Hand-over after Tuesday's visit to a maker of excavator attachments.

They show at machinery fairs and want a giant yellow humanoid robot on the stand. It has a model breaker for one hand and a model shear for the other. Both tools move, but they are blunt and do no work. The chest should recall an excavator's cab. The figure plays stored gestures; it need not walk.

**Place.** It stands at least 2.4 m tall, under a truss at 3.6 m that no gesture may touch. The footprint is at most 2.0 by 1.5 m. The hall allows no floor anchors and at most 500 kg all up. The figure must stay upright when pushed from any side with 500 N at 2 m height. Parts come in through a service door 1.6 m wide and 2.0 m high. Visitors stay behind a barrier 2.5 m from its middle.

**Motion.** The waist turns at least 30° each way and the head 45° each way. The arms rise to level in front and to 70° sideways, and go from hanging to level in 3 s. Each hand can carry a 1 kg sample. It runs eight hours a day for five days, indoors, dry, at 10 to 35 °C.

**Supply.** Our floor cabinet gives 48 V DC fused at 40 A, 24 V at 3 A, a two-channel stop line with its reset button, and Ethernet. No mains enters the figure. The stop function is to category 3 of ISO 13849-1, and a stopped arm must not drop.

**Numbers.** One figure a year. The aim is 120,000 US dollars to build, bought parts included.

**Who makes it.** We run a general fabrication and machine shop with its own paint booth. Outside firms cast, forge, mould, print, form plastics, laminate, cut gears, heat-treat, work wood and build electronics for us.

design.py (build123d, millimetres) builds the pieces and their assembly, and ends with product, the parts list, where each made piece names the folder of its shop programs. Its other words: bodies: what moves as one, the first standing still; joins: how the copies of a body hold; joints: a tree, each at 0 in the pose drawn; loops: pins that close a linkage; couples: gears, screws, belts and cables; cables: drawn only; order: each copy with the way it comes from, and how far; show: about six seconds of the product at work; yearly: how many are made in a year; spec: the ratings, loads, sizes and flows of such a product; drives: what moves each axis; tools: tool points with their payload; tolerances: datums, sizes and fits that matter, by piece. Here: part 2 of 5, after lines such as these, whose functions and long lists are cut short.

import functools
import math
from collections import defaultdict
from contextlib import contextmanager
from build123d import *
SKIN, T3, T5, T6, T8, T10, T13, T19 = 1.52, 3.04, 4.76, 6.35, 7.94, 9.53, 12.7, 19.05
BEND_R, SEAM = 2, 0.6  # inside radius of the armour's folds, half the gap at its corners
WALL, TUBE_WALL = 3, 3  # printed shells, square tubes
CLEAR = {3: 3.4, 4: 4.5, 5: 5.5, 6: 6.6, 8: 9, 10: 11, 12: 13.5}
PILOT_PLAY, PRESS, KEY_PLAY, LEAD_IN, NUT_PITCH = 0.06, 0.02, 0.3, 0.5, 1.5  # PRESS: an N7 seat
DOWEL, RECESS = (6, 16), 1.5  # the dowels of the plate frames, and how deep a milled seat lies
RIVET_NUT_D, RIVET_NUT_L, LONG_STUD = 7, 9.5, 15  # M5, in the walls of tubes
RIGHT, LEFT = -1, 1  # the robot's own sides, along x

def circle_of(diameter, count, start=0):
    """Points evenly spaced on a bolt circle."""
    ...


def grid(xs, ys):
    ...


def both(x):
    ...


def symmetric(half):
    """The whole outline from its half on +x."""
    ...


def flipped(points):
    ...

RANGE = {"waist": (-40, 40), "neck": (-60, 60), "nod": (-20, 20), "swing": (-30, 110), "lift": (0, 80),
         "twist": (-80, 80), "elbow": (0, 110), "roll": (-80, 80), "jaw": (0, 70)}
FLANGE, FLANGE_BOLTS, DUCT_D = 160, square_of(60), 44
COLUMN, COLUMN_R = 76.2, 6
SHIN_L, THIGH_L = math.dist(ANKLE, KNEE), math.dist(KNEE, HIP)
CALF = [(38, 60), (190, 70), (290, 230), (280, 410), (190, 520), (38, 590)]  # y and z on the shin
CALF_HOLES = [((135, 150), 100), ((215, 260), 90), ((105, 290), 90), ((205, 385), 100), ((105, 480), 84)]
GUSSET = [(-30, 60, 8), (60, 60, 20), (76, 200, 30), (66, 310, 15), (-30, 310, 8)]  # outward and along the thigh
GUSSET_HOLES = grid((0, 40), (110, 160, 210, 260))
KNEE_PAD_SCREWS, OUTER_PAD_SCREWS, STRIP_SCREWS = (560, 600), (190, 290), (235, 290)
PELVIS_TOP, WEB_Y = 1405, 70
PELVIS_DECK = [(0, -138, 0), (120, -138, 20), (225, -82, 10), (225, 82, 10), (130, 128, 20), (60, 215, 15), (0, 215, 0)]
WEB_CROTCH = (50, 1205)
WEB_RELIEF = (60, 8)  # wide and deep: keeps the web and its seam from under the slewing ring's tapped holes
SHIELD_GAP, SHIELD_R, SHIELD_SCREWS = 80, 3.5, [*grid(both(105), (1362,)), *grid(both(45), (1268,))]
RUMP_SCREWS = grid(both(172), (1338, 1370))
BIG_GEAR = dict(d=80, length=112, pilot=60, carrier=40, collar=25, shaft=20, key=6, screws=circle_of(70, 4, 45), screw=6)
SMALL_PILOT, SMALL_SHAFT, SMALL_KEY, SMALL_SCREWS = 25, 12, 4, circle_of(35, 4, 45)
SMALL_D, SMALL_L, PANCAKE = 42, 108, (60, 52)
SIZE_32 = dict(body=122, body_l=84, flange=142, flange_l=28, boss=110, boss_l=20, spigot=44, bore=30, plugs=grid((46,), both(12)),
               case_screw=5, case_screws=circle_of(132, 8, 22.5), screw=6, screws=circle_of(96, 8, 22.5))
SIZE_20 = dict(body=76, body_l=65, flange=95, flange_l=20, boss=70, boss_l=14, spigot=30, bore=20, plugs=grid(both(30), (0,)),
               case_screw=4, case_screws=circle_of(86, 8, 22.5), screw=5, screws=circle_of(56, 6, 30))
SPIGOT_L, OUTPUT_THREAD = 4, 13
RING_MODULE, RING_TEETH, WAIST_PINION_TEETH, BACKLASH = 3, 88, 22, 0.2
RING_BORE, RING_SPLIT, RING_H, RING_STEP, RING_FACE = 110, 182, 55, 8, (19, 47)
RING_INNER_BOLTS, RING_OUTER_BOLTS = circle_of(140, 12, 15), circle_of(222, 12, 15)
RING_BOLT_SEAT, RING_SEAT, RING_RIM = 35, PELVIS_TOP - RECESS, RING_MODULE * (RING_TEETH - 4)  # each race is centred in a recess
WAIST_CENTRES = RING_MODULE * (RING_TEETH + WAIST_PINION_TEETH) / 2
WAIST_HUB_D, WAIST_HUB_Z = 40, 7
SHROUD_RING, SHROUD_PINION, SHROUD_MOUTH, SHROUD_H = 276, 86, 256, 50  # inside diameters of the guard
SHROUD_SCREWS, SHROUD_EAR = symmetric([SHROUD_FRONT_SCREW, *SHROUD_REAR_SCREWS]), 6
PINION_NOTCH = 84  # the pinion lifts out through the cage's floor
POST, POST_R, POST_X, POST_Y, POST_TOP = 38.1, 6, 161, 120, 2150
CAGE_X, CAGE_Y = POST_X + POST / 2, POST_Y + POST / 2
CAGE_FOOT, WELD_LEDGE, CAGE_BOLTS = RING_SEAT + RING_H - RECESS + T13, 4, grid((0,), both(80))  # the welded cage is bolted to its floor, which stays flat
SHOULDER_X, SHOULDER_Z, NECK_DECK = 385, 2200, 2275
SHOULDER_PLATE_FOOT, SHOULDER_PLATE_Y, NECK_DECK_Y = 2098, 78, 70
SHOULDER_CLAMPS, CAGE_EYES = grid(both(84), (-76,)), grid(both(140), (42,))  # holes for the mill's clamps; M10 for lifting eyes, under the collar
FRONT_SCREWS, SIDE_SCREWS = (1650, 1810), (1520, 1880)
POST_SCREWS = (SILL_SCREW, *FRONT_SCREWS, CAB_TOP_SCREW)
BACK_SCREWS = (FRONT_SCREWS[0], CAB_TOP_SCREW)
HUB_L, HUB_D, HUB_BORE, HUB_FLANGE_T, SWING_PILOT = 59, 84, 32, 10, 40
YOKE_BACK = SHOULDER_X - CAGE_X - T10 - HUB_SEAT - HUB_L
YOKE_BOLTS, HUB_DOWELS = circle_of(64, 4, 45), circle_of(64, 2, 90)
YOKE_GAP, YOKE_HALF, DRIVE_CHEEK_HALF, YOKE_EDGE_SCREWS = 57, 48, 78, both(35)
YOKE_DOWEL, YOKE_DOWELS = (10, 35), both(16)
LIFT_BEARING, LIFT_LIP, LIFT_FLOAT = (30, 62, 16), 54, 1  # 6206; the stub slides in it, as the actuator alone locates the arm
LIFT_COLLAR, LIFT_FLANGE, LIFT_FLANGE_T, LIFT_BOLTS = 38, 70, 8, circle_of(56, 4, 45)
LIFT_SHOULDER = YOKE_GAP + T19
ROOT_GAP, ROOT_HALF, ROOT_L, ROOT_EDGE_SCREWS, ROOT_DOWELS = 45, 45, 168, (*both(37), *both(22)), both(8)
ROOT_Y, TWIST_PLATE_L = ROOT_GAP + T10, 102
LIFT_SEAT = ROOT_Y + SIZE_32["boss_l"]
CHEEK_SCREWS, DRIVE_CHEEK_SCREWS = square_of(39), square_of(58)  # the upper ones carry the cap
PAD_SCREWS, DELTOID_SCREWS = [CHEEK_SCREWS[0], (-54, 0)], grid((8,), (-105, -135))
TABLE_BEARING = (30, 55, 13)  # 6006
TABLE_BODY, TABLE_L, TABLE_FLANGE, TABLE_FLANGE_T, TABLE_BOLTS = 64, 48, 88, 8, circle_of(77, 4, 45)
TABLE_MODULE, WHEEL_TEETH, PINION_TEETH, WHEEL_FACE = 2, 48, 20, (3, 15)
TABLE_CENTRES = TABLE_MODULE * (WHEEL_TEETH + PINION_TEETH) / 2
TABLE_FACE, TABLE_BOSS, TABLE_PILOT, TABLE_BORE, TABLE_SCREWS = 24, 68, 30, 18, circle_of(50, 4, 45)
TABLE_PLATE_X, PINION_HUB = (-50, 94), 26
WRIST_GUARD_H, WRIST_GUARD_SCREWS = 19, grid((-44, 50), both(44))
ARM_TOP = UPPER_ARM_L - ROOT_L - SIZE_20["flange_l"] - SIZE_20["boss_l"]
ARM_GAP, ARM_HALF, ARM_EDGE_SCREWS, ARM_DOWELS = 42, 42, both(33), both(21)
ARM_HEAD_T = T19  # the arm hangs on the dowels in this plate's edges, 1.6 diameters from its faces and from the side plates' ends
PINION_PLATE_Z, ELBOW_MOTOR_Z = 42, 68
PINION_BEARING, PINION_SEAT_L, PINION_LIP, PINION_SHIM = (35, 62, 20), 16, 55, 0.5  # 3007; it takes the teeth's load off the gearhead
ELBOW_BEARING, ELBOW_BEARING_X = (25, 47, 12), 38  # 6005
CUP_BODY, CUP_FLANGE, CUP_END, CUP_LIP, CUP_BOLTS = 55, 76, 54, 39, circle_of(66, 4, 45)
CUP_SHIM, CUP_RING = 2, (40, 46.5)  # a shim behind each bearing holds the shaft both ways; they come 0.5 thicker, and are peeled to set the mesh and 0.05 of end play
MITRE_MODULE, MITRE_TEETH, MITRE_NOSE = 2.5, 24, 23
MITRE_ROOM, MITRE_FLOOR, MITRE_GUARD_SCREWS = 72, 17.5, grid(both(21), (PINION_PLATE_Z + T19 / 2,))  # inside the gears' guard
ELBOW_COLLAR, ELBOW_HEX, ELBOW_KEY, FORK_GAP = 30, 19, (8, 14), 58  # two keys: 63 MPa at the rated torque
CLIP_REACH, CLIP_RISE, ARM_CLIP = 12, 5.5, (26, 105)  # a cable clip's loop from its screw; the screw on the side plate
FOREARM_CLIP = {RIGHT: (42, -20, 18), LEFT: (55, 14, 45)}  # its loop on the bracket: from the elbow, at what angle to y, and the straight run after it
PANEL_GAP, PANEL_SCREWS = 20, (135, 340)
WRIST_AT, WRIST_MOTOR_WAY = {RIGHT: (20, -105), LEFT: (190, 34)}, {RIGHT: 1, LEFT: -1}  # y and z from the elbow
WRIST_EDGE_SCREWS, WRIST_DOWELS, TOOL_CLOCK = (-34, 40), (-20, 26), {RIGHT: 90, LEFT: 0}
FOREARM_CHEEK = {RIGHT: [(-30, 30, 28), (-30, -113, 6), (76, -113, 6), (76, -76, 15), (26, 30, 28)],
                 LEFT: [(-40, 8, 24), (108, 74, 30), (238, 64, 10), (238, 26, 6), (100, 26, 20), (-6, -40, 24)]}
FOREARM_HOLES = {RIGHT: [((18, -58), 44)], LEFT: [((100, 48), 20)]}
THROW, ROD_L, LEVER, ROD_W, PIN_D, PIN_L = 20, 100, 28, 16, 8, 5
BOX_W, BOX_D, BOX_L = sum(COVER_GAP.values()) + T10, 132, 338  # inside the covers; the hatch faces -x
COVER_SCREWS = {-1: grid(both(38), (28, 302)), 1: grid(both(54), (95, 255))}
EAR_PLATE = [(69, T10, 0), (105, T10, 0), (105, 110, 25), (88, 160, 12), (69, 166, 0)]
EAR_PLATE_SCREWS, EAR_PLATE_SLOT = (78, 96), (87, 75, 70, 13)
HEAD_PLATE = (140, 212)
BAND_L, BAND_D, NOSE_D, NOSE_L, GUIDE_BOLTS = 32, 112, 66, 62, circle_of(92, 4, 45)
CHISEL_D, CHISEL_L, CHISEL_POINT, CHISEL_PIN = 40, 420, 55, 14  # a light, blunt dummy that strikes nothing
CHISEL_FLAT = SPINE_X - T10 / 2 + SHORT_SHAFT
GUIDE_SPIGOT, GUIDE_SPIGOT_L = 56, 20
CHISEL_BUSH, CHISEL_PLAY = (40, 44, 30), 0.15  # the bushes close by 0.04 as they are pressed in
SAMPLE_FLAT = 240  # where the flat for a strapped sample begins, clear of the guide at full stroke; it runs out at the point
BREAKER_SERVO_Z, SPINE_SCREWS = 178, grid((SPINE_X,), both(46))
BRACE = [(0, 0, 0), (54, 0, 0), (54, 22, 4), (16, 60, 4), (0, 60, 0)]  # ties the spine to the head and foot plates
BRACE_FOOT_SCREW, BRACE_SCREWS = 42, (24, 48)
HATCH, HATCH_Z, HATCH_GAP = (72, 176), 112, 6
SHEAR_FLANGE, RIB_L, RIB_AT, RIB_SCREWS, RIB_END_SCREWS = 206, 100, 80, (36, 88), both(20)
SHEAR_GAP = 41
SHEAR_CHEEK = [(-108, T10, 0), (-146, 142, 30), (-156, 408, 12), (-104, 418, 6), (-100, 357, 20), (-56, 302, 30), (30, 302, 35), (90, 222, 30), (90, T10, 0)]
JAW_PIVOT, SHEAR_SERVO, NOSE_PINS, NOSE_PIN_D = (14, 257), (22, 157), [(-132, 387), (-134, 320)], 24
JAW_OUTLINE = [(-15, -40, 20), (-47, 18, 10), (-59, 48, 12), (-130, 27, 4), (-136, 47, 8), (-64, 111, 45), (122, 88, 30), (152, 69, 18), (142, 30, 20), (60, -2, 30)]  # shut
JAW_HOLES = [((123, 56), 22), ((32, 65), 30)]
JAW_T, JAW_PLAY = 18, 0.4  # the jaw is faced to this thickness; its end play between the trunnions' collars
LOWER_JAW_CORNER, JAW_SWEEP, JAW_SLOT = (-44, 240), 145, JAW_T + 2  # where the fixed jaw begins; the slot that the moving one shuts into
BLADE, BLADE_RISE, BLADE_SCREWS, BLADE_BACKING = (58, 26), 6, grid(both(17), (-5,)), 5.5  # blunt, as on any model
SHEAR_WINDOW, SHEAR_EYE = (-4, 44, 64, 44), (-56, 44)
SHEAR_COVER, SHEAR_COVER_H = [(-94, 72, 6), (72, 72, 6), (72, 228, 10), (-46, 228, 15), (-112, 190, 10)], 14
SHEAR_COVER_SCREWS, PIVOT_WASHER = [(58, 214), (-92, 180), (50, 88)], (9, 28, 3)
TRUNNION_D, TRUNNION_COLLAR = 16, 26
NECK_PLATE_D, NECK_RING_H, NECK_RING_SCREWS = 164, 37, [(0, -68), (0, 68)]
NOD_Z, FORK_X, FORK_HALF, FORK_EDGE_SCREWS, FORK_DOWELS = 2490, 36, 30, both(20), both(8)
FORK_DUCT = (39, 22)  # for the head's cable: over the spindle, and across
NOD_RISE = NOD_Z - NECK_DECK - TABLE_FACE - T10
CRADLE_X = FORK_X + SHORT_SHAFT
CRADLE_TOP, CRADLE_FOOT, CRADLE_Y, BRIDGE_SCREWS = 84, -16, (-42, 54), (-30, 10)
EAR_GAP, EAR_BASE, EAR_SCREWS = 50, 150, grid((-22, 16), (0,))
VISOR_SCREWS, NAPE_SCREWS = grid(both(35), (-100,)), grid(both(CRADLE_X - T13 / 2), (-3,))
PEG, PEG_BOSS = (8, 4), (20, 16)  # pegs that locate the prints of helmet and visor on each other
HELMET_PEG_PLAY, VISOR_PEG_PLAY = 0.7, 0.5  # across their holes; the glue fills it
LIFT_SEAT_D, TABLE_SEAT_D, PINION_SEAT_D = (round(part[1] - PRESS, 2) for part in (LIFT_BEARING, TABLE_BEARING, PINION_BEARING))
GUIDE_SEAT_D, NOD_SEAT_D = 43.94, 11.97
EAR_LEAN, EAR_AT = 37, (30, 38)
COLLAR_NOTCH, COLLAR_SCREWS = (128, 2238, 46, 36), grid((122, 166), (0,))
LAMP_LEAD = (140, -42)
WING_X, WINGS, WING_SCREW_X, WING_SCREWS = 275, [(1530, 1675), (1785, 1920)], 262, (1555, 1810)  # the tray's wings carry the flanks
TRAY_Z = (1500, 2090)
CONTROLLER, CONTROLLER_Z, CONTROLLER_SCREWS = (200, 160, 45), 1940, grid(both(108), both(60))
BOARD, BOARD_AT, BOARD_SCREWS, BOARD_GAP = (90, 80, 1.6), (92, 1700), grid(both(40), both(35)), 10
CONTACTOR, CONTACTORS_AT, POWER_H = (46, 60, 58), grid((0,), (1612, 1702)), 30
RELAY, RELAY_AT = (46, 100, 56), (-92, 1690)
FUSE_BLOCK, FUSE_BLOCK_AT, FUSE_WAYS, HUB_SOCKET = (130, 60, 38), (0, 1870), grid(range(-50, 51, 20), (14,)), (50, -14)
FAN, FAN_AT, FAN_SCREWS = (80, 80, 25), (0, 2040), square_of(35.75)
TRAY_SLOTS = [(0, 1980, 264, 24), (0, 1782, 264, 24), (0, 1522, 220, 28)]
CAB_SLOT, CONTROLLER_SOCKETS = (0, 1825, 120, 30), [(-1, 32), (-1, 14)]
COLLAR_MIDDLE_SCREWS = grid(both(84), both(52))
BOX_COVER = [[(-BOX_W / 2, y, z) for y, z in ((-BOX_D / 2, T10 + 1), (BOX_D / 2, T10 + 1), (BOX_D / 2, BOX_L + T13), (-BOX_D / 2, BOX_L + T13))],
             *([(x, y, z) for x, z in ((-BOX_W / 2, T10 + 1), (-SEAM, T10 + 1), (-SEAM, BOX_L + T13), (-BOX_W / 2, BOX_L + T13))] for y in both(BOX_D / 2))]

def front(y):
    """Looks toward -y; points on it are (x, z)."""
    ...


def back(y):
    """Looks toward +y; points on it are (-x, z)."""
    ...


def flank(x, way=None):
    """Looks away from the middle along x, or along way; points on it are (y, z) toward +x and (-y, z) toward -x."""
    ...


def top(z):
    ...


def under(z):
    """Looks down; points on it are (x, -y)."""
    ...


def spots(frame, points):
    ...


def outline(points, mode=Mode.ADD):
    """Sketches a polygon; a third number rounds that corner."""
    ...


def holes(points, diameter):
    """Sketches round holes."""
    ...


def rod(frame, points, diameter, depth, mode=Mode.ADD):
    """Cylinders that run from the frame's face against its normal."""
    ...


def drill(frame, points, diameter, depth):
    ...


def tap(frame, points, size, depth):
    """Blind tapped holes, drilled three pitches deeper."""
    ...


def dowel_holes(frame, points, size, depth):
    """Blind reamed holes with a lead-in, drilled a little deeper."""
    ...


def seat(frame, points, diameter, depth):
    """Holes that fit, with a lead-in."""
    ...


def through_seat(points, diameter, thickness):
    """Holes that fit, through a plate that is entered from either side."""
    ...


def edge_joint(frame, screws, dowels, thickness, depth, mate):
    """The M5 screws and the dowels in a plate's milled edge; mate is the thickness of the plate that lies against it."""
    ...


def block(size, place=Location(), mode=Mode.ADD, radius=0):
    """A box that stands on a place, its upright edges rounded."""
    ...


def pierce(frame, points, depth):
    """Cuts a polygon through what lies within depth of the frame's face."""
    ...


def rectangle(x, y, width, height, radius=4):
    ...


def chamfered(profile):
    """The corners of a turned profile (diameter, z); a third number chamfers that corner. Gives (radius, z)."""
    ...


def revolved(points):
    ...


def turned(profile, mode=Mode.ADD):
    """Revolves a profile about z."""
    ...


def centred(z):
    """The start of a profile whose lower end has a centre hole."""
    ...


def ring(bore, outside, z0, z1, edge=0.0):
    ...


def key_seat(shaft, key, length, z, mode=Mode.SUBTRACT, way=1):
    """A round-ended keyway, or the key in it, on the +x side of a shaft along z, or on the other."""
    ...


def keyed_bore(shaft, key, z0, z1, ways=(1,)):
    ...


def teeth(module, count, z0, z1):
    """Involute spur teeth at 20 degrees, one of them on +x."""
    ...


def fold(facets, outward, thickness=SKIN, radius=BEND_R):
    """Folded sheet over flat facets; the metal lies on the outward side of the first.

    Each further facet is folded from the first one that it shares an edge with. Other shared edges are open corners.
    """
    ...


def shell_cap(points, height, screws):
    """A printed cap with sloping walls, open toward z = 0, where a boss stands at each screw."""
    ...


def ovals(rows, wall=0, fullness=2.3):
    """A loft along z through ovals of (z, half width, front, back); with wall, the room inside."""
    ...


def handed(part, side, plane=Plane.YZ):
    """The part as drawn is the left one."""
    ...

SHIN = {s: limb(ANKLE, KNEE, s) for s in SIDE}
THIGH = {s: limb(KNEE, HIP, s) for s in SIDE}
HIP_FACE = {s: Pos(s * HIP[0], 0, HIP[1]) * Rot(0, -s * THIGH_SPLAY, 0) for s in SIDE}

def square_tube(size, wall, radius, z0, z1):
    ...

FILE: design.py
def make_thigh_column(side):
    with BuildPart() as part:
        square_tube(COLUMN, TUBE_WALL, COLUMN_R, -COLUMN, THIGH_L - T13)
        split(bisect_by=Plane(THIGH[LEFT].inverse() * SHIN[LEFT] * top(SHIN_L)))
        drill(flank(COLUMN / 2), grid((0,), OUTER_PAD_SCREWS), RIVET_NUT_D, TUBE_WALL)
        drill(flank(-COLUMN / 2), grid((0,), STRIP_SCREWS), RIVET_NUT_D, TUBE_WALL)
    return handed(part.part, side)


def make_calf_plate():
    with BuildPart() as part:
        with BuildSketch():
            outline([(COLUMN / 2, z, 0) if y < COLUMN / 2 else (y, z, 30) for y, z in CALF])
            for centre, diameter in CALF_HOLES:
                holes([centre], diameter)
        extrude(amount=T3)
    return part.part


def make_thigh_gusset():
    with BuildPart() as part:
        with BuildSketch():
            outline(GUSSET)
            holes(GUSSET_HOLES, 22)
        extrude(amount=T3)
    return part.part


def make_pelvis_web():
    hip = [(p.position.X, p.position.Z, 0) for p in spots(HIP_FACE[LEFT] * top(T13), grid(both(FLANGE / 2), (0,)))]
    with BuildPart() as part:
        with BuildSketch():
            outline(symmetric([(*WEB_CROTCH, 25), *hip, (PELVIS_DECK[2][0], PELVIS_TOP - T13, 0)]))
            outline(rectangle(0, PELVIS_TOP - T13, WEB_RELIEF[0], 2 * WEB_RELIEF[1]), Mode.SUBTRACT)
            holes(SHIELD_SCREWS + RUMP_SCREWS, 5)
            holes([(0, 1325)], 70)
        extrude(amount=T6)
    return part.part


def make_pelvis_deck():
    with BuildPart() as part:
        with BuildSketch():
            outline(symmetric(PELVIS_DECK[1:-1]))
            holes([(0, 0)], RING_BORE)
            holes(RING_INNER_BOLTS, 10)
            holes(SHROUD_SCREWS, 5)
            with Locations((0, WAIST_CENTRES)):
                holes(BIG_GEAR["screws"], CLEAR[6])
        extrude(amount=T13)
        seat(top(T13), [(0, 0)], RING_SPLIT, RECESS)
        through_seat([(0, WAIST_CENTRES)], BIG_GEAR["pilot"], T13)
    return part.part


WAIST_PINION = [(BIG_GEAR["shaft"], WAIST_HUB_Z, LEAD_IN), (WAIST_HUB_D, WAIST_HUB_Z, LEAD_IN), (WAIST_HUB_D, RING_FACE[0]),
                *((RING_MODULE * (WAIST_PINION_TEETH + 2), z) for z in RING_FACE), (BIG_GEAR["shaft"], RING_FACE[1], LEAD_IN)]
WAIST_SET_SCREW = (WAIST_HUB_Z + RING_FACE[0]) / 2


def make_waist_pinion():
    with BuildPart() as part:
        teeth(RING_MODULE, WAIST_PINION_TEETH, *RING_FACE)
        rod(top(RING_FACE[0]), [(0, 0)], WAIST_HUB_D, RING_FACE[0])
        turned(WAIST_PINION, Mode.INTERSECT)
        keyed_bore(BIG_GEAR["shaft"], BIG_GEAR["key"], 0, RING_FACE[1])
        drill(flank(WAIST_HUB_D / 2), [(0, WAIST_SET_SCREW)], 6, WAIST_HUB_D / 2)
    return part.part


def shroud():
    """The guard over the ring's and the pinion's teeth, whole; its three prints come off outward."""
    rooms = (((0, 0), SHROUD_RING), ((0, WAIST_CENTRES), SHROUD_PINION))
    with BuildPart() as part:
        rod(top(SHROUD_EAR), SHROUD_SCREWS, 24, SHROUD_EAR)
        for centre, diameter in rooms:
            rod(top(SHROUD_H), [centre], diameter + 2 * WALL, SHROUD_H)
        for centre, diameter in rooms:
            drill(top(SHROUD_H - WALL), [centre], diameter, SHROUD_H)
        drill(top(SHROUD_H), [(0, 0)], SHROUD_MOUTH, SHROUD_H)
        drill(top(SHROUD_EAR), SHROUD_SCREWS, CLEAR[5], SHROUD_EAR)
    return part.part


def make_ring_guard():
    with BuildPart() as part:
        add(shroud())
        split(bisect_by=Plane(front(-SEAM / 2)))
    return part.part


def make_pinion_guard(side):
    with BuildPart() as part:
        add(shroud())
        split(bisect_by=Plane(back(SEAM / 2)))
        split(bisect_by=Plane(flank(SEAM / 2)))
    return handed(part.part, side)


# ================================================================ torso cage
def make_cage_floor():
    """Drawn upside down."""
    with BuildPart() as part:
        with BuildSketch():
            outline(rectangle(0, 0, 2 * (CAGE_X + WELD_LEDGE), 2 * (CAGE_Y + WELD_LEDGE), 8))
            holes([(0, 0)], RING_SPLIT - 10)
            holes([(0, WAIST_CENTRES)], PINION_NOTCH)
            holes(RING_OUTER_BOLTS, CLEAR[10])
            with Locations(*grid(both(POST_X), (0,))):
                holes(CAGE_BOLTS, 10)
        extrude(amount=T13)
        seat(top(T13), [(0, 0)], RING_RIM, RECESS)
    return part.part


def make_cage_foot():
    with BuildPart() as part:
        with BuildSketch():
            RectangleRounded(POST + 2 * WELD_LEDGE, 2 * (CAGE_Y + WELD_LEDGE), 8)
            holes(CAGE_BOLTS, CLEAR[10])
        extrude(amount=T10)
    return part.part


def make_cage_post(side):
    """The left front one; turned half round it is the right rear one."""
    with BuildPart() as part:
        square_tube(POST, TUBE_WALL, POST_R, CAGE_FOOT + T10, POST_TOP)
        drill(front(-POST / 2), grid((0,), POST_SCREWS), RIVET_NUT_D, TUBE_WALL)
        drill(flank(POST / 2), grid((0,), SIDE_SCREWS), RIVET_NUT_D, TUBE_WALL)
    return handed(part.part, side)


def make_shoulder_plate():
    foot, crown, ledge = (z - SHOULDER_Z for z in (SHOULDER_PLATE_FOOT, NECK_DECK, POST_TOP - 6))
    with BuildPart() as part:
        with BuildSketch():
            outline(symmetric([(CAGE_Y - 10, foot, 4), (CAGE_Y - 10, ledge, 4), (SHOULDER_PLATE_Y, ledge, 6), (SHOULDER_PLATE_Y, crown, 6)]))
            holes([(0, 0)], SIZE_32["body"] + 2)
            holes(SIZE_32["case_screws"], SIZE_32["case_screw"])
            holes(SHOULDER_CLAMPS, CLEAR[10])
        extrude(amount=T10)
        seat(top(T10), [(0, 0)], SIZE_32["flange"], RECESS)
    return part.part


def turntable_holes():
    """The seats of a turntable in its plate: the housing at the origin, the gearmotor on +x; both enter from below."""
    seat(under(0), [(0, 0)], TABLE_BODY, T10)
    drill(top(T10), TABLE_BOLTS, 5, T10)
    small_motor_holes((TABLE_CENTRES, 0), T10)


def small_motor_holes(at, thickness):
    through_seat([at], SMALL_PILOT, thickness)
    drill(top(thickness) * Pos(*at), SMALL_SCREWS, CLEAR[4], thickness)


def make_neck_deck():
    """Its x runs toward the robot's back; it is welded in between the shoulder plates, far from its seats."""
    half = [(CAGE_X, -NECK_DECK_Y, 0), (CAGE_X, NECK_DECK_Y, 0), (60, NECK_DECK_Y, 10), (30, TABLE_PLATE_X[1] + 2, 10)]
    with BuildPart() as part:
        with BuildSketch():
            outline([(y, x, r) for x, y, r in symmetric(half)])
            holes([(y, x) for x, y in COLLAR_MIDDLE_SCREWS + COLLAR_SCREWS + flipped(COLLAR_SCREWS)], 5)
            holes([(y, x) for x, y in CAGE_EYES], 10)
            holes([LAMP_LEAD[::-1], flipped([LAMP_LEAD])[0][::-1]], 16)
        extrude(amount=T10)
        turntable_holes()
    return part.part


def make_front_tray():
    with BuildPart() as part:
        with BuildSketch():
            wings = [(x, z, 8) for low, high in WINGS for x, z in ((CAGE_X, low), (WING_X, low), (WING_X, high), (CAGE_X, high))]
            outline(symmetric([(CAGE_X, TRAY_Z[0], 8), *wings, (CAGE_X, TRAY_Z[1], 8)]))
            holes(grid(both(POST_X), POST_SCREWS), CLEAR[5])
            holes([(x, y + CONTROLLER_Z) for x, y in CONTROLLER_SCREWS], CLEAR[4])
            holes(grid(both(WING_SCREW_X), WING_SCREWS), CLEAR[5])
            outline(rectangle(*CAB_SLOT, 10), Mode.SUBTRACT)
        extrude(amount=T3)
    return part.part


def ear_screws(size):
    """A box of the electrics is screwed down by an ear on each side."""
    return grid(both(size[0] / 2 + 7), (0,))


def make_rear_tray():
    with BuildPart() as part:
        with BuildSketch():
            outline(rectangle(0, sum(TRAY_Z) / 2, 2 * CAGE_X, TRAY_Z[1] - TRAY_Z[0], 8))
            holes(grid(both(POST_X), BACK_SCREWS), CLEAR[5])
            for centres, points, size in (([RELAY_AT], ear_screws(RELAY), CLEAR[4]), ([BOARD_AT], BOARD_SCREWS, 3), ([FAN_AT], FAN_SCREWS, CLEAR[4]), ([FAN_AT], [(0, 0)], FAN[0] - 4),
                                          (CONTACTORS_AT, ear_screws(CONTACTOR), CLEAR[4]), ([FUSE_BLOCK_AT], ear_screws(FUSE_BLOCK), CLEAR[4])):
                with Locations(*centres):
                    holes(points, size)
            for slot in TRAY_SLOTS:
                outline(rectangle(*slot, 10), Mode.SUBTRACT)
        extrude(amount=T3)
    return part.part


def make_logic_board():
    with BuildPart() as part:
        with BuildSketch():
            Rectangle(*BOARD[:2])
            holes(BOARD_SCREWS, 3.2)
        extrude(amount=BOARD[2])
    return part.part


# ================================================================ shoulder
SWING_HUB = [(SIZE_32["spigot"], 0, LEAD_IN), (SIZE_32["boss"], 0, LEAD_IN), (SIZE_32["boss"], HUB_FLANGE_T, LEAD_IN), (HUB_D, HUB_FLANGE_T), (HUB_D, HUB_L, LEAD_IN),
             (SWING_PILOT - PILOT_PLAY, HUB_L), (SWING_PILOT - PILOT_PLAY, HUB_L + SPIGOT_L, LEAD_IN), (HUB_BORE, HUB_L + SPIGOT_L, 1), (HUB_BORE, SPIGOT_L + 1), (SIZE_32["spigot"], SPIGOT_L + 1)]


def make_swing_hub():
    with BuildPart() as part:
        turned(SWING_HUB)
        drill(top(HUB_FLANGE_T), SIZE_32["screws"], CLEAR[SIZE_32["screw"]], HUB_FLANGE_T)
        tap(top(HUB_L), YOKE_BOLTS, 10, 24)
        dowel_holes(top(HUB_L), HUB_DOWELS, YOKE_DOWEL[0], 17)
    return part.part


def make_yoke_back():
    with BuildPart() as part:
        with BuildSketch():
            Rectangle(2 * YOKE_GAP, 2 * YOKE_HALF)
            holes(YOKE_BOLTS, CLEAR[10])
        extrude(amount=T19)
        seat(under(0), [(0, 0)], SWING_PILOT, T19)
        seat(top(T19), HUB_DOWELS, YOKE_DOWEL[0], T19)
        for x in both(YOKE_GAP):
            tap(flank(x), grid(YOKE_EDGE_SCREWS, (T19 / 2,)), 8, 19)
            dowel_holes(flank(x), grid(YOKE_DOWELS, (T19 / 2,)), YOKE_DOWEL[0], 17)
    return part.part


YOKE_JOINT = [grid((T19 / 2 - YOKE_BACK,), along) for along in (YOKE_EDGE_SCREWS, YOKE_DOWELS)]


def make_yoke_cheek():
    with BuildPart() as part:
        with BuildSketch():
            outline([(-YOKE_BACK, -YOKE_HALF, 3), (YOKE_HALF, -YOKE_HALF, 9), (YOKE_HALF, YOKE_HALF, 9), (-YOKE_BACK, YOKE_HALF, 3)])
            holes([(0, 0)], LIFT_LIP)
            holes(YOKE_JOINT[0], CLEAR[8])
            holes([*CHEEK_SCREWS, PAD_SCREWS[1]], 6)
        extrude(amount=T19)
        seat(top(T19), YOKE_JOINT[1], YOKE_DOWEL[0], T19)
        seat(under(0), [(0, 0)], LIFT_SEAT_D, LIFT_BEARING[2])
    return part.part


def make_yoke_drive_cheek():
    half = DRIVE_CHEEK_HALF
    with BuildPart() as part:
        with BuildSketch():
            outline([(-YOKE_BACK, -half, 30), (half, -half, 36), (half, half, 36), (-YOKE_BACK, half, 30)])
            holes([(0, 0)], SIZE_32["boss"] + 2)
            holes(SIZE_32["case_screws"], SIZE_32["case_screw"])
            holes(YOKE_JOINT[0], CLEAR[8])
            holes(DRIVE_CHEEK_SCREWS, 6)
        extrude(amount=T19)
        seat(top(T19), YOKE_JOINT[1], YOKE_DOWEL[0], T19)
        seat(top(T19), [(0, 0)], SIZE_32["flange"], LIFT_SHOULDER - LIFT_SEAT)
    return part.part


LIFT_ROOT, LIFT_NOSE, LIFT_JOURNAL = ROOT_GAP - LIFT_FLANGE_T, YOKE_GAP + LIFT_BEARING[2], LIFT_BEARING[0] - 0.02
LIFT_SHAFT = [(0, LIFT_ROOT), (LIFT_FLANGE, LIFT_ROOT, LEAD_IN), (LIFT_FLANGE, ROOT_GAP, LEAD_IN), (LIFT_COLLAR - PILOT_PLAY, ROOT_GAP), (LIFT_COLLAR - PILOT_PLAY, YOKE_GAP - LIFT_FLOAT, LEAD_IN),
              (LIFT_JOURNAL, YOKE_GAP - LIFT_FLOAT), (LIFT_JOURNAL, LIFT_NOSE + 1, 1), (0, LIFT_NOSE + 1)]


def make_lift_shaft():
    """A stub that carries no torque."""
    with BuildPart() as part:
        turned(LIFT_SHAFT)
        drill(top(ROOT_GAP), LIFT_BOLTS, CLEAR[5], LIFT_FLANGE_T)
    return part.part


def make_root_plate(driven):
    length = ROOT_L - T10
    with BuildPart() as part:
        with BuildSketch():
            Circle(SIZE_32["boss"] / 2 if driven else ROOT_HALF)
            outline(rectangle(0, -length / 2, 2 * ROOT_HALF, length, 0))
            holes(SIZE_32["screws"], CLEAR[SIZE_32["screw"]]) if driven else holes(LIFT_BOLTS, 5)
            holes(DELTOID_SCREWS, 5)
        extrude(amount=T10)
        through_seat([(0, 0)], SIZE_32["spigot"] if driven else LIFT_COLLAR, T10)
        edge_joint(front(-length), ROOT_EDGE_SCREWS, ROOT_DOWELS, T10, 13, T10)
    return part.part


def make_twist_plate():
    edges = both(ROOT_GAP + T10 / 2)
    with BuildPart() as part:
        with BuildSketch():
            RectangleRounded(TWIST_PLATE_L, 2 * ROOT_Y, 4)
            holes(SIZE_20["case_screws"], SIZE_20["case_screw"])
            holes(grid(ROOT_EDGE_SCREWS, edges), CLEAR[5])
        extrude(amount=T10)
        seat(top(T10), [(0, 0)], SIZE_20["body"], T10)
        seat(top(T10), grid(ROOT_DOWELS, edges), DOWEL[0], T10)
    return part.part


# ================================================================ turntable
TABLE_HOUSING = [(TABLE_SEAT_D, -TABLE_L, LEAD_IN), (TABLE_BODY, -TABLE_L, LEAD_IN), (TABLE_BODY, -T10 - TABLE_FLANGE_T), (TABLE_FLANGE, -T10 - TABLE_FLANGE_T, LEAD_IN),
                 (TABLE_FLANGE, -T10, LEAD_IN), (TABLE_BODY - PILOT_PLAY, -T10), (TABLE_BODY - PILOT_PLAY, 0, LEAD_IN), (TABLE_SEAT_D, 0, LEAD_IN),
                 (TABLE_SEAT_D, -TABLE_BEARING[2]), (48, -TABLE_BEARING[2]), (48, TABLE_BEARING[2] - TABLE_L), (TABLE_SEAT_D, TABLE_BEARING[2] - TABLE_L)]
SPINDLE_END = -TABLE_L - 10
SPINDLE = [(TABLE_BORE, SPINDLE_END, 1), (TABLE_BEARING[0], SPINDLE_END, 1.2), (TABLE_BEARING[0], 0), (37, 0), (37, WHEEL_FACE[0]),
           *((TABLE_MODULE * (WHEEL_TEETH + 2), z) for z in WHEEL_FACE), (TABLE_BOSS, WHEEL_FACE[1]), (TABLE_BOSS, TABLE_FACE, LEAD_IN),
           (TABLE_PILOT - PILOT_PLAY, TABLE_FACE), (TABLE_PILOT - PILOT_PLAY, TABLE_FACE + 4, LEAD_IN), (TABLE_BORE, TABLE_FACE + 4, 1)]
TABLE_PINION = [(SMALL_SHAFT, WHEEL_FACE[0], LEAD_IN), *((TABLE_MODULE * (PINION_TEETH + 2), z) for z in WHEEL_FACE),
                (PINION_HUB, WHEEL_FACE[1]), (PINION_HUB, TABLE_FACE - 1, LEAD_IN), (SMALL_SHAFT, TABLE_FACE - 1, LEAD_IN)]
SPINDLE_SLEEVE = ring(TABLE_BEARING[0] + 0.1, 37, TABLE_BEARING[2] - TABLE_L, -TABLE_BEARING[2], LEAD_IN)
TABLE_SET_SCREW = (WHEEL_FACE[1] + TABLE_FACE - 1) / 2


def make_turntable_housing():
    with BuildPart() as part:
        turned(TABLE_HOUSING)
        drill(top(-T10), TABLE_BOLTS, CLEAR[5], TABLE_FLANGE_T)
    return part.part


def make_turntable_spindle():
    """Its tail is threaded M30 x 1.5 for a KM6 locknut."""
    with BuildPart() as part:
        teeth(TABLE_MODULE, WHEEL_TEETH, *WHEEL_FACE)
        Cylinder(TABLE_BOSS / 2 + 1, -2 * SPINDLE_END)
        turned(SPINDLE, Mode.INTERSECT)
        drill(top(TABLE_FACE), TABLE_SCREWS, 6, TABLE_FACE - WHEEL_FACE[0])
    return part.part


def make_spindle_sleeve():
    with BuildPart() as part:
        turned(SPINDLE_SLEEVE)
    return part.part


def make_turntable_pinion():
    with BuildPart() as part:
        teeth(TABLE_MODULE, PINION_TEETH, *WHEEL_FACE)
        Cylinder(PINION_HUB / 2 + 1, 2 * TABLE_FACE)
        turned(TABLE_PINION, Mode.INTERSECT)
        keyed_bore(SMALL_SHAFT, SMALL_KEY, 0, TABLE_FACE)
        drill(flank(-PINION_HUB / 2), [(0, TABLE_SET_SCREW)], 4, PINION_HUB / 2)
    return part.part


def spindle_holes():
    """The seat of what a turntable carries, in a plate."""
    seat(under(0), [(0, 0)], TABLE_PILOT, T10)
    drill(top(T10), TABLE_SCREWS, CLEAR[6], T10)


def make_wrist_guard():
    """A hood over both gears; only the spindle's boss and the pinion's hub stand out of it."""
    rooms = [((0, 0), WHEEL_TEETH, TABLE_BOSS), ((TABLE_CENTRES, 0), PINION_TEETH, PINION_HUB)]
    with BuildPart() as part:
        rod(top(WALL), WRIST_GUARD_SCREWS, 12, WALL)
        for x, y in WRIST_GUARD_SCREWS:
            block((14, 12, WALL), Rot(0, 0, math.degrees(math.atan2(y, x))) * Pos(math.hypot(x, y) - 7, 0))
        for centre, count, _ in rooms:
            rod(top(WRIST_GUARD_H), [centre], TABLE_MODULE * (count + 4) + 2 * WALL, WRIST_GUARD_H)
        for centre, count, mouth_d in rooms:
            drill(top(WRIST_GUARD_H - WALL), [centre], TABLE_MODULE * (count + 4), WRIST_GUARD_H)
            drill(top(WRIST_GUARD_H), [centre], mouth_d + 2, WALL)
        drill(top(WALL), WRIST_GUARD_SCREWS, CLEAR[4], WALL)
    return part.part


# ================================================================ upper arm, elbow, wrist
def arm_cross_plate(thickness):
    """A plate between the upper arm's sides, screwed and doweled to both."""
    block((2 * ARM_GAP, 2 * ARM_HALF, thickness))
    for x in both(ARM_GAP):
        edge_joint(flank(x), ARM_EDGE_SCREWS, ARM_DOWELS, thickness, 12, T6)


def make_arm_head_plate():
    with BuildPart() as part:
        arm_cross_plate(ARM_HEAD_T)
        through_seat([(0, 0)], SIZE_20["spigot"], ARM_HEAD_T)
        drill(top(ARM_HEAD_T), SIZE_20["screws"], CLEAR[SIZE_20["screw"]], ARM_HEAD_T)
    return part.part


def make_elbow_motor_plate():
    with BuildPart() as part:
        arm_cross_plate(T10)
        seat(top(T10), [(0, 0)], BIG_GEAR["pilot"], T10)
        drill(top(T10), BIG_GEAR["screws"], CLEAR[6], T10)
    return part.part


def make_pinion_plate():
    with BuildPart() as part:
        arm_cross_plate(T19)
        drill(top(T19), [(0, 0)], PINION_LIP, T19)
        seat(under(0), [(0, 0)], PINION_SEAT_D, PINION_SEAT_L)
        for edge in (front(-ARM_HALF), back(ARM_HALF)):
            tap(edge, [(x, T19 / 2) for x, _ in MITRE_GUARD_SCREWS], 5, 11)
    return part.part


ARM_CROSS_Z = {"head": ARM_TOP - ARM_HEAD_T / 2, "motor": ELBOW_MOTOR_Z + T10 / 2, "pinion": PINION_PLATE_Z + T19 / 2}

def make_arm_side_plate():
    with BuildPart() as part:
        with BuildSketch():
            Circle(ARM_HALF)
            outline(rectangle(0, ARM_TOP / 2, 2 * ARM_HALF, ARM_TOP, 0))
            holes(CUP_BOLTS, 4)
            holes(grid(ARM_EDGE_SCREWS, ARM_CROSS_Z.values()), CLEAR[5])
            holes(grid((0,), PANEL_SCREWS) + symmetric([ARM_CLIP]), 5)
            with Locations((0, sum(PANEL_SCREWS) / 2)):
                SlotOverall(160, 44, rotation=90, mode=Mode.SUBTRACT)
        extrude(amount=T6)
        seat(top(T6), [(0, 0)], CUP_BODY, T6)
        seat(top(T6), grid(ARM_DOWELS, ARM_CROSS_Z.values()), DOWEL[0], T6)
    return part.part


ELBOW_BEARING_END = ELBOW_BEARING_X + ELBOW_BEARING[2]
CUP_SEAT = ELBOW_BEARING_END + CUP_SHIM
ELBOW_CUP = [(ELBOW_BEARING[1], ELBOW_BEARING_X, LEAD_IN), (CUP_BODY - PILOT_PLAY, ELBOW_BEARING_X, LEAD_IN), (CUP_BODY - PILOT_PLAY, ARM_GAP + T6), (CUP_FLANGE, ARM_GAP + T6, LEAD_IN),
             (CUP_FLANGE, CUP_END, LEAD_IN), (CUP_LIP, CUP_END), (CUP_LIP, CUP_SEAT), (ELBOW_BEARING[1], CUP_SEAT)]  # H7: the outer ring slides in it
ELBOW_END, HEX_LEAD = FORK_GAP + T8 - 0.5, (ELBOW_BEARING[0] - ELBOW_HEX) / 2 + LEAD_IN
ELBOW_SHAFT = [(0, -ELBOW_END), (ELBOW_BEARING[0], -ELBOW_END, HEX_LEAD), (ELBOW_BEARING[0], -ELBOW_BEARING_X), (ELBOW_COLLAR, -ELBOW_BEARING_X, LEAD_IN),
               (ELBOW_COLLAR, MITRE_NOSE, LEAD_IN), (ELBOW_BEARING[0], MITRE_NOSE), (ELBOW_BEARING[0], ELBOW_END, HEX_LEAD), (0, ELBOW_END)]
ELBOW_KEY_AT, HEX_L = MITRE_NOSE + ELBOW_KEY[1] / 2, T8 + 0.5
ELBOW_KEYWAY = (ELBOW_KEY[0], sum(ELBOW_KEY), ELBOW_KEY_AT)  # it runs on past the square-ended key by the cutter's radius
ELBOW_SPACER = ring(ELBOW_BEARING[0] + 0.1, 31, ELBOW_BEARING_END, FORK_GAP, LEAD_IN)


def make_elbow_cup():
    with BuildPart() as part:
        turned(ELBOW_CUP)
        drill(top(CUP_END), CUP_BOLTS, CLEAR[4], CUP_END - ARM_GAP - T6)
    return part.part


def make_elbow_shaft():
    with BuildPart() as part:
        turned(ELBOW_SHAFT)
        for way in both(1):
            key_seat(ELBOW_BEARING[0], *ELBOW_KEYWAY, way=way)
        for end in (top(ELBOW_END), under(-ELBOW_END)):
            with BuildSketch(Plane(end)):
                Circle(ELBOW_COLLAR / 2)
                RegularPolygon((ELBOW_HEX - PILOT_PLAY) / 2, 6, major_radius=False, mode=Mode.SUBTRACT)
            extrude(amount=-HEX_L, mode=Mode.SUBTRACT)
            tap(end, [(0, 0)], 6, 13)
    return part.part


def make_elbow_spacer():
    with BuildPart() as part:
        turned(ELBOW_SPACER)
    return part.part


def make_mitre_guard(way):
    """The half behind the elbow's gears, or the one in front; the side plates and the pinion plate close it."""
    reach, floor, ledge = ARM_GAP - SEAM / 2, MITRE_FLOOR - WALL, PINION_PLATE_Z - SEAM / 2
    with BuildPart() as part:
        block((2 * reach, MITRE_ROOM + 2 * WALL, ledge - floor), top(floor))
        block((2 * reach, 2 * (ARM_HALF + WALL), WALL + T19), top(ledge - WALL))
        rod(flank(reach), [(0, 0)], MITRE_ROOM + 2 * WALL, reach - floor)
        block((2 * ARM_GAP, MITRE_ROOM, ELBOW_MOTOR_Z), top(MITRE_FLOOR), Mode.SUBTRACT)
        block((2 * ARM_GAP, 2 * ARM_HALF, 2 * T19), top(ledge), Mode.SUBTRACT)
        drill(flank(reach), [(0, 0)], MITRE_ROOM, reach - MITRE_FLOOR)
        drill(flank(reach), [(0, 0)], ELBOW_COLLAR + 1.6, 2 * reach)
        drill(flank(-reach), [(0, 0)], CUP_BODY + 1, reach - ELBOW_BEARING_X + 1)
        drill(back(ARM_HALF + WALL), MITRE_GUARD_SCREWS, CLEAR[5], WALL)
        split(bisect_by=Plane(back(SEAM / 2)))
    return handed(part.part, way, Plane.XZ)


def wrist_joint(side, along):
    y, z = WRIST_AT[side]
    return [(y + WRIST_MOTOR_WAY[side] * x, z + T10 / 2) for x in along]


def forearm_clip(side, across):
    """A point beside the bracket's cable clip: its loop at 0, its screw at CLIP_REACH."""
    reach, angle, _ = FOREARM_CLIP[side]
    return tuple(Vector(reach, side * across).rotate(Axis.Z, angle))[:2]


def make_forearm_cheek(side):
    with BuildPart() as part:
        with BuildSketch():
            outline(FOREARM_CHEEK[side])
            RegularPolygon(ELBOW_HEX / 2, 6, major_radius=False, mode=Mode.SUBTRACT)
            holes(wrist_joint(side, WRIST_EDGE_SCREWS), CLEAR[5])
            holes([forearm_clip(side, CLIP_REACH)], 5)
            for centre, diameter in FOREARM_HOLES[side]:
                holes([centre], diameter)
        extrude(amount=T8)
        through_seat(wrist_joint(side, WRIST_DOWELS), DOWEL[0], T8)
    return part.part


def make_wrist_plate():
    with BuildPart() as part:
        with BuildSketch():
            outline([(y, x, r) for x, y, r in symmetric([(FORK_GAP, TABLE_PLATE_X[0], 0), (FORK_GAP, 56, 0), (24, TABLE_PLATE_X[1], 10)])])
            holes(WRIST_GUARD_SCREWS, 4)
        extrude(amount=T10)
        turntable_holes()
        for edge, way in ((front(-FORK_GAP), 1), (back(FORK_GAP), -1)):
            edge_joint(edge, [way * x for x in WRIST_EDGE_SCREWS], [way * x for x in WRIST_DOWELS], T10, 14, T8)
    return part.part


# ================================================================ crank, rod, breaker, shear
CRANK_HUB = 26


def make_crank():
    with BuildPart() as part:
        with BuildSketch():
            Circle(CRANK_HUB / 2)
            with Locations((THROW / 2, 0)):
                SlotCenterToCenter(THROW, ROD_W)
            holes([(THROW, 0)], 6)
        extrude(amount=T10)
        keyed_bore(SMALL_SHAFT, SMALL_KEY, 0, T10)
        drill(flank(-CRANK_HUB / 2), [(0, T10 / 2)], 4, CRANK_HUB / 2)
    return part.part


def make_link_rod():
    with BuildPart() as part:
        with BuildSketch():
            with Locations((ROD_L / 2, 0)):
                SlotCenterToCenter(ROD_L, ROD_W)
            holes([(0, 0), (ROD_L, 0)], PIN_D)
        extrude(amount=T5)
    return part.part


def countersunk(frame, points, depth):
    """Holes for M5 screws to ISO 10642."""
    drill(frame, points, CLEAR[5], depth)
    with Locations(*spots(frame, points)):
        Cone(0, 5.7, 5.7, align=(Align.CENTER, Align.CENTER, Align.MAX), mode=Mode.SUBTRACT)


BREAKER_FOOT_SCREWS = SPINE_SCREWS + [(x + T10 / 2 + BRACE_FOOT_SCREW, y) for x, y in SPINE_SCREWS]
BRACE_HOLES = [[(y, end + way * z) for _, y in SPINE_SCREWS for z in BRACE_SCREWS] for end, way in ((T10, 1), (BOX_L, -1))]
BREAKER_HEAD_SCREWS = BREAKER_FOOT_SCREWS + grid((0,), (*EAR_PLATE_SCREWS, *(-y for y in EAR_PLATE_SCREWS)))


def make_breaker_head_plate():
    with BuildPart() as part:
        with BuildSketch():
            RectangleRounded(*HEAD_PLATE, 20)
        extrude(amount=T10)
        spindle_holes()
        countersunk(under(0), BREAKER_HEAD_SCREWS, T10)
    return part.part


def make_breaker_ear():
    with BuildPart() as part:
        with BuildSketch():
            outline(EAR_PLATE)
            with Locations(EAR_PLATE_SLOT[:2]):
                SlotOverall(*EAR_PLATE_SLOT[2:], rotation=90, mode=Mode.SUBTRACT)
        extrude(amount=T13)
        tap(front(T10), grid(EAR_PLATE_SCREWS, (T13 / 2,)), 5, 13)
    return part.part


def make_breaker_spine():
    fork, along = GUIDE_SPIGOT / 2 + 2, [y for _, y in SPINE_SCREWS]
    with BuildPart() as part:
        with BuildSketch():
            outline(symmetric([(15, 50, 12), (15, T10, 0), (BOX_D / 2 - 3, T10, 0), (BOX_D / 2 - 3, BOX_L, 0), (fork, BOX_L, 0), (fork, BREAKER_SERVO_Z + 56, 15)]))
            holes(COVER_SCREWS[-1] + COVER_SCREWS[1], 5)
            holes(BRACE_HOLES[0] + BRACE_HOLES[1], CLEAR[5])
            holes([(0, 104)], 64)
        extrude(amount=T10)
        small_motor_holes((0, BREAKER_SERVO_Z), T10)
        tap(front(T10), grid(along, (T10 / 2,)), 5, 13)
        tap(back(BOX_L), grid(along, (T10 / 2,)), 5, 14)
    return part.part


def make_breaker_brace():
    with BuildPart() as part:
        with BuildSketch():
            outline(BRACE)
        extrude(amount=T10)
        tap(front(0), [(BRACE_FOOT_SCREW, T10 / 2)], 5, 14)
        tap(flank(0, -1), flipped(grid(BRACE_SCREWS, (T10 / 2,))), 5, 12)
    return part.part


def make_breaker_foot_plate():
    with BuildPart() as part:
        with BuildSketch():
            RectangleRounded(BOX_W - 2, BOX_D - 2, 5)
            holes(GUIDE_BOLTS, 6)
        extrude(amount=T13)
        seat(top(T13), [(0, 0)], GUIDE_SPIGOT, T13)
        countersunk(top(T13), BREAKER_FOOT_SCREWS, T13)
    return part.part


def make_breaker_end_plate():
    with BuildPart() as part:
        with BuildSketch():
            RectangleRounded(BOX_W + 4, BOX_D + 4, 6)
            holes([(0, 0)], NOSE_D + 1)
            holes(GUIDE_BOLTS, CLEAR[6])
        extrude(amount=T8)
    return part.part


GUIDE_END = BAND_L + T8 + NOSE_L
GUIDE_SEATS = (CHISEL_BUSH[2] - GUIDE_SPIGOT_L, GUIDE_END - CHISEL_BUSH[2])
CHISEL_GUIDE = [(GUIDE_SEAT_D, -GUIDE_SPIGOT_L, LEAD_IN), (GUIDE_SPIGOT - PILOT_PLAY, -GUIDE_SPIGOT_L, 1), (GUIDE_SPIGOT - PILOT_PLAY, 0), (BAND_D, 0, LEAD_IN), (BAND_D, BAND_L, LEAD_IN),
                (NOSE_D, BAND_L), (NOSE_D, GUIDE_END, 4), (GUIDE_SEAT_D, GUIDE_END, LEAD_IN), (GUIDE_SEAT_D, GUIDE_SEATS[1]), (CHISEL_D + 1.5, GUIDE_SEATS[1]),
                (CHISEL_D + 1.5, GUIDE_SEATS[0]), (GUIDE_SEAT_D, GUIDE_SEATS[0])]
CHISEL = [*centred(-CHISEL_PIN), (CHISEL_D - CHISEL_PLAY, -CHISEL_PIN, 1), (CHISEL_D - CHISEL_PLAY, CHISEL_L - CHISEL_PIN - CHISEL_POINT), (8, CHISEL_L - CHISEL_PIN), (0, CHISEL_L - CHISEL_PIN)]


def make_chisel_guide():
    with BuildPart() as part:
        turned(CHISEL_GUIDE)
        drill(top(BAND_L), GUIDE_BOLTS, CLEAR[6], BAND_L)
    return part.part


def make_chisel():
    with BuildPart() as part:
        turned(CHISEL)
        block((2 * CHISEL_D, 2 * CHISEL_PIN, CHISEL_D), flank(CHISEL_FLAT), Mode.SUBTRACT)
        tap(flank(CHISEL_FLAT), [(0, 0)], 6, 12)
        block((2 * CHISEL_D, 2 * (CHISEL_L - SAMPLE_FLAT), CHISEL_D), flank(-CHISEL_FLAT) * Pos(0, CHISEL_L), Mode.SUBTRACT)
    return part.part


def make_breaker_cover(way):
    """Drawn on -x; the one that stands there has the hatch."""
    panel = flank(-BOX_W / 2 - SKIN)
    with BuildPart() as part:
        fold(BOX_COVER, (-1, 0, 0))
        drill(panel, COVER_SCREWS[way], CLEAR[5], SKIN)
        if way < 0:
            x, z0, z1, g = HATCH[0] / 2, HATCH_Z - HATCH[1] / 2 + 20, HATCH_Z + HATCH[1] / 2, HATCH_GAP
            pierce(panel, symmetric([(x, z1, 3), (x, z0, 2), (x + g, z0, 2), (x + g, z1 + g, 6)]), 2 * SKIN)
            pierce(panel, rectangle(0, z0 + 24, 36, 8, 3), 2 * SKIN)
    return part.part


def make_shear_flange():
    with BuildPart() as part:
        with BuildSketch():
            Circle(SHEAR_FLANGE / 2)
        extrude(amount=T10)
        spindle_holes()
        countersunk(under(0), grid(both(RIB_AT), RIB_END_SCREWS), T10)
    return part.part


def make_shear_rib():
    with BuildPart() as part:
        with BuildSketch():
            outline(rectangle(0, T10 + RIB_L / 2, 2 * SHEAR_GAP, RIB_L, 0))
        extrude(amount=T10)
        tap(front(T10), grid(RIB_END_SCREWS, (T10 / 2,)), 5, 13)
        tap(flank(SHEAR_GAP), grid(RIB_SCREWS, (T10 / 2,)), 5, 10)
        tap(flank(-SHEAR_GAP), flipped(grid(RIB_SCREWS, (T10 / 2,))), 5, 10)
    return part.part


def make_shear_cheek(driven):
    with BuildPart() as part:
        with BuildSketch():
            outline(SHEAR_CHEEK)
            holes([*grid(both(RIB_AT), RIB_SCREWS), *NOSE_PINS], CLEAR[5])
            holes(SHEAR_COVER_SCREWS, 5)
            holes([JAW_PIVOT], CLEAR[8])
            outline(rectangle(*SHEAR_WINDOW, 12), Mode.SUBTRACT)
            holes([SHEAR_EYE], 22)
        extrude(amount=T5)
        if driven:
            small_motor_holes(SHEAR_SERVO, T5)
    return part.part


def make_shear_cover(driven):
    """The servo stands out of the one on the drive cheek."""
    with BuildPart() as part:
        shell_cap(SHEAR_COVER, SHEAR_COVER_H, SHEAR_COVER_SCREWS)
        drill(top(SHEAR_COVER_H), SHEAR_COVER_SCREWS, CLEAR[5], SHEAR_COVER_H)
        if driven:
            drill(top(SHEAR_COVER_H), [SHEAR_SERVO], PANCAKE[0] + 10, SHEAR_COVER_H)
    return handed(part.part, LEFT if driven else RIGHT)


BLADE_EDGE = [Vector(*corner[:2]) for corner in SHEAR_CHEEK[4:6]]
BLADE_FRAME = Pos((BLADE_EDGE[0] + BLADE_EDGE[1]) / 2) * Rot(0, 0, -(BLADE_EDGE[1] - BLADE_EDGE[0]).get_angle(Vector(1, 0))) * Pos(0, BLADE_RISE - BLADE[1] / 2)
BLADE_SCREW_SEAT = JAW_SLOT / 2 + T5 + BLADE_BACKING


def make_lower_jaw():
    """It fills the cheeks' nose, is pocketed from both sides, and has a blade let into each wall of its slot."""
    with BuildPart() as part:
        with BuildSketch() as plan:
            outline(SHEAR_CHEEK)
            with Locations(LOWER_JAW_CORNER):
                Rectangle(200, 200, align=(Align.MAX, Align.MIN), mode=Mode.INTERSECT)
        extrude(amount=SHEAR_GAP - 0.2, both=True)
        with BuildSketch() as pocket:
            add(plan.sketch)
            offset(amount=-WALL)
            holes(NOSE_PINS, NOSE_PIN_D + 2 * WALL + 1)
        for way in both(1):
            extrude(Pos(0, 0, way * BLADE_SCREW_SEAT) * pocket.sketch, SHEAR_GAP, dir=(0, 0, way), mode=Mode.SUBTRACT)
        drill(top(SHEAR_GAP), NOSE_PINS, NOSE_PIN_D + 0.5, 2 * SHEAR_GAP)
        drill(top(JAW_SLOT / 2), [JAW_PIVOT], 2 * JAW_SWEEP, JAW_SLOT)
        block((BLADE[0] + 0.6, BLADE[1] + 0.6, JAW_SLOT + 2 * T5), BLADE_FRAME * top(-JAW_SLOT / 2 - T5), Mode.SUBTRACT)
        drill(BLADE_FRAME * top(BLADE_SCREW_SEAT), BLADE_SCREWS, CLEAR[4], 2 * BLADE_SCREW_SEAT)
    return part.part


def make_shear_blade():
    with BuildPart() as part:
        with BuildSketch():
            RectangleRounded(*BLADE, 1)
            holes(BLADE_SCREWS, 4)
        extrude(amount=T5)
    return part.part


JAW_LEVER = circle_of(2 * LEVER, 1, RANGE["jaw"][1] / 2)[0]
TRUNNION = [(CLEAR[8], 0), (TRUNNION_D - PILOT_PLAY, 0, LEAD_IN), (TRUNNION_D - PILOT_PLAY, (JAW_T + JAW_PLAY) / 2), (TRUNNION_COLLAR, (JAW_T + JAW_PLAY) / 2, LEAD_IN), (TRUNNION_COLLAR, SHEAR_GAP, LEAD_IN), (CLEAR[8], SHEAR_GAP)]
NOSE_PIN = [(0, -SHEAR_GAP), (NOSE_PIN_D, -SHEAR_GAP, LEAD_IN), (NOSE_PIN_D, SHEAR_GAP, LEAD_IN), (0, SHEAR_GAP)]


def make_shear_jaw():
    with BuildPart() as part:
        with BuildSketch():
            outline(JAW_OUTLINE)
            holes([JAW_LEVER], 6)
            for centre, diameter in JAW_HOLES:
                holes([centre], diameter)
        extrude(amount=JAW_T)
        through_seat([(0, 0)], TRUNNION_D, JAW_T)
    return part.part


def make_jaw_trunnion():
    with BuildPart() as part:
        turned(TRUNNION)
    return part.part


def make_shear_nose_pin():
    with BuildPart() as part:
        turned(NOSE_PIN)
        for end in (top(SHEAR_GAP), under(-SHEAR_GAP)):
            tap(end, [(0, 0)], 5, 14)
    return part.part


# ================================================================ neck and head
FORK_SCREWS, FORK_PINS = (grid(both(FORK_X + T10 / 2), along) for along in (FORK_EDGE_SCREWS, FORK_DOWELS))


def make_neck_plate():
    with BuildPart() as part:
        with BuildSketch():
            Circle(NECK_PLATE_D / 2)
            holes(FORK_SCREWS, CLEAR[5])
            holes(NECK_RING_SCREWS, 5)
        extrude(amount=T10)
        spindle_holes()
        seat(under(0), FORK_PINS, DOWEL[0], T10)
    return part.part


def make_neck_ring():
    with BuildPart() as part:
        turned([(NECK_PLATE_D - 2 * WALL, 0), (NECK_PLATE_D, 0), (NECK_PLATE_D, NECK_RING_H, 1.5), (NECK_PLATE_D - 2 * WALL, NECK_RING_H)])
        rod(top(4), NECK_RING_SCREWS, 26, 4)
        drill(top(4), NECK_RING_SCREWS, CLEAR[5], 4)
    return part.part


def make_neck_fork(driven):
    with BuildPart() as part:
        with BuildSketch():
            outline(symmetric([(FORK_HALF - 3, -NOD_RISE, 0), (FORK_HALF - 3, -ROD_L - 35, 10), (FORK_HALF + 2, -ROD_L, 30), (18, 18, 16)]))
            holes([(0, 0)], 6)
            if not driven:
                holes([(0, -ROD_L)], SMALL_D + 2)
                holes([(0, FORK_DUCT[0] - T10 - NOD_RISE)], FORK_DUCT[1])
        extrude(amount=T10)
        if driven:
            small_motor_holes((0, -ROD_L), T10)
        edge_joint(front(-NOD_RISE), FORK_EDGE_SCREWS, FORK_DOWELS, T10, 13, T10)
    return part.part


EAR_HOLES = [(EAR_AT[0] + x * math.cos(math.radians(EAR_LEAN)), EAR_AT[1] + x * math.sin(math.radians(EAR_LEAN))) for x, _ in EAR_SCREWS]


def make_cradle_cheek():
    with BuildPart() as part:
        with BuildSketch():
            outline([(CRADLE_Y[0], CRADLE_FOOT, 12), (CRADLE_Y[1], CRADLE_FOOT, 4), (CRADLE_Y[1], CRADLE_TOP, 4), (CRADLE_Y[0], CRADLE_TOP, 4)])
            holes([(-LEVER, 0)], 6)
            holes(EAR_HOLES, 5)
        extrude(amount=T13)
        through_seat([(0, 0)], NOD_SEAT_D, T13)
        tap(back(CRADLE_TOP), flipped(grid(BRIDGE_SCREWS, (T13 / 2,))), 5, 13)
        tap(flank(CRADLE_Y[1]), [(NAPE_SCREWS[0][1], T13 / 2)], 5, 13)
    return part.part


BRIDGE_HOLES = grid(both(CRADLE_X - T13 / 2), BRIDGE_SCREWS)


def make_cradle_bridge():
    with BuildPart() as part:
        with BuildSketch():
            outline(symmetric([(46, -112, 10), (CRADLE_X + 3, -45, 10), (CRADLE_X + 3, 22, 8)]))
            holes(BRIDGE_HOLES + VISOR_SCREWS, CLEAR[5])
            holes([(0, -36)], 64)
        extrude(amount=T5)
    return part.part


def mouth(z, *row):
    """The upright opening in a shell's lower rim."""
    return ovals([(z - 1, *row), (z + 10, *row)], WALL + 1)


def peg_places(room, frame, angles):
    """Places just inside a shell on a seam, whose plane is z = 0 of the frame."""
    places = []
    for angle in angles:
        ray = frame * Rot(0, 0, angle)
        hits = room.find_intersection_points(Axis(ray.position, (ray * Pos(1, 0)).position - ray.position))
        places.append(ray * Pos(max((ray.inverse() * Pos(hit)).position.X for hit, _ in hits) - PEG[0], 0))
    return places


def peg_bosses(places, outer):
    for at in places:
        add(outer & (at * top(-PEG_BOSS[1] / 2) * Solid.make_cylinder(PEG_BOSS[0] / 2, PEG_BOSS[1])))


def pegs(places, male, play=HELMET_PEG_PLAY):
    """On the print that lies on the +z side of each place: pegs with a lead-in, or the holes for them."""
    with Locations(*places):
        if male:
            add(revolved(chamfered([(0, -PEG[1]), (PEG[0], -PEG[1], 1), (PEG[0], 0), (0, 0)])))
        else:
            add(revolved([(0, 0), ((PEG[0] + play) / 2, 0), ((PEG[0] + play) / 2, PEG[1] + 1), (0, PEG[1] + 1)]), mode=Mode.SUBTRACT)
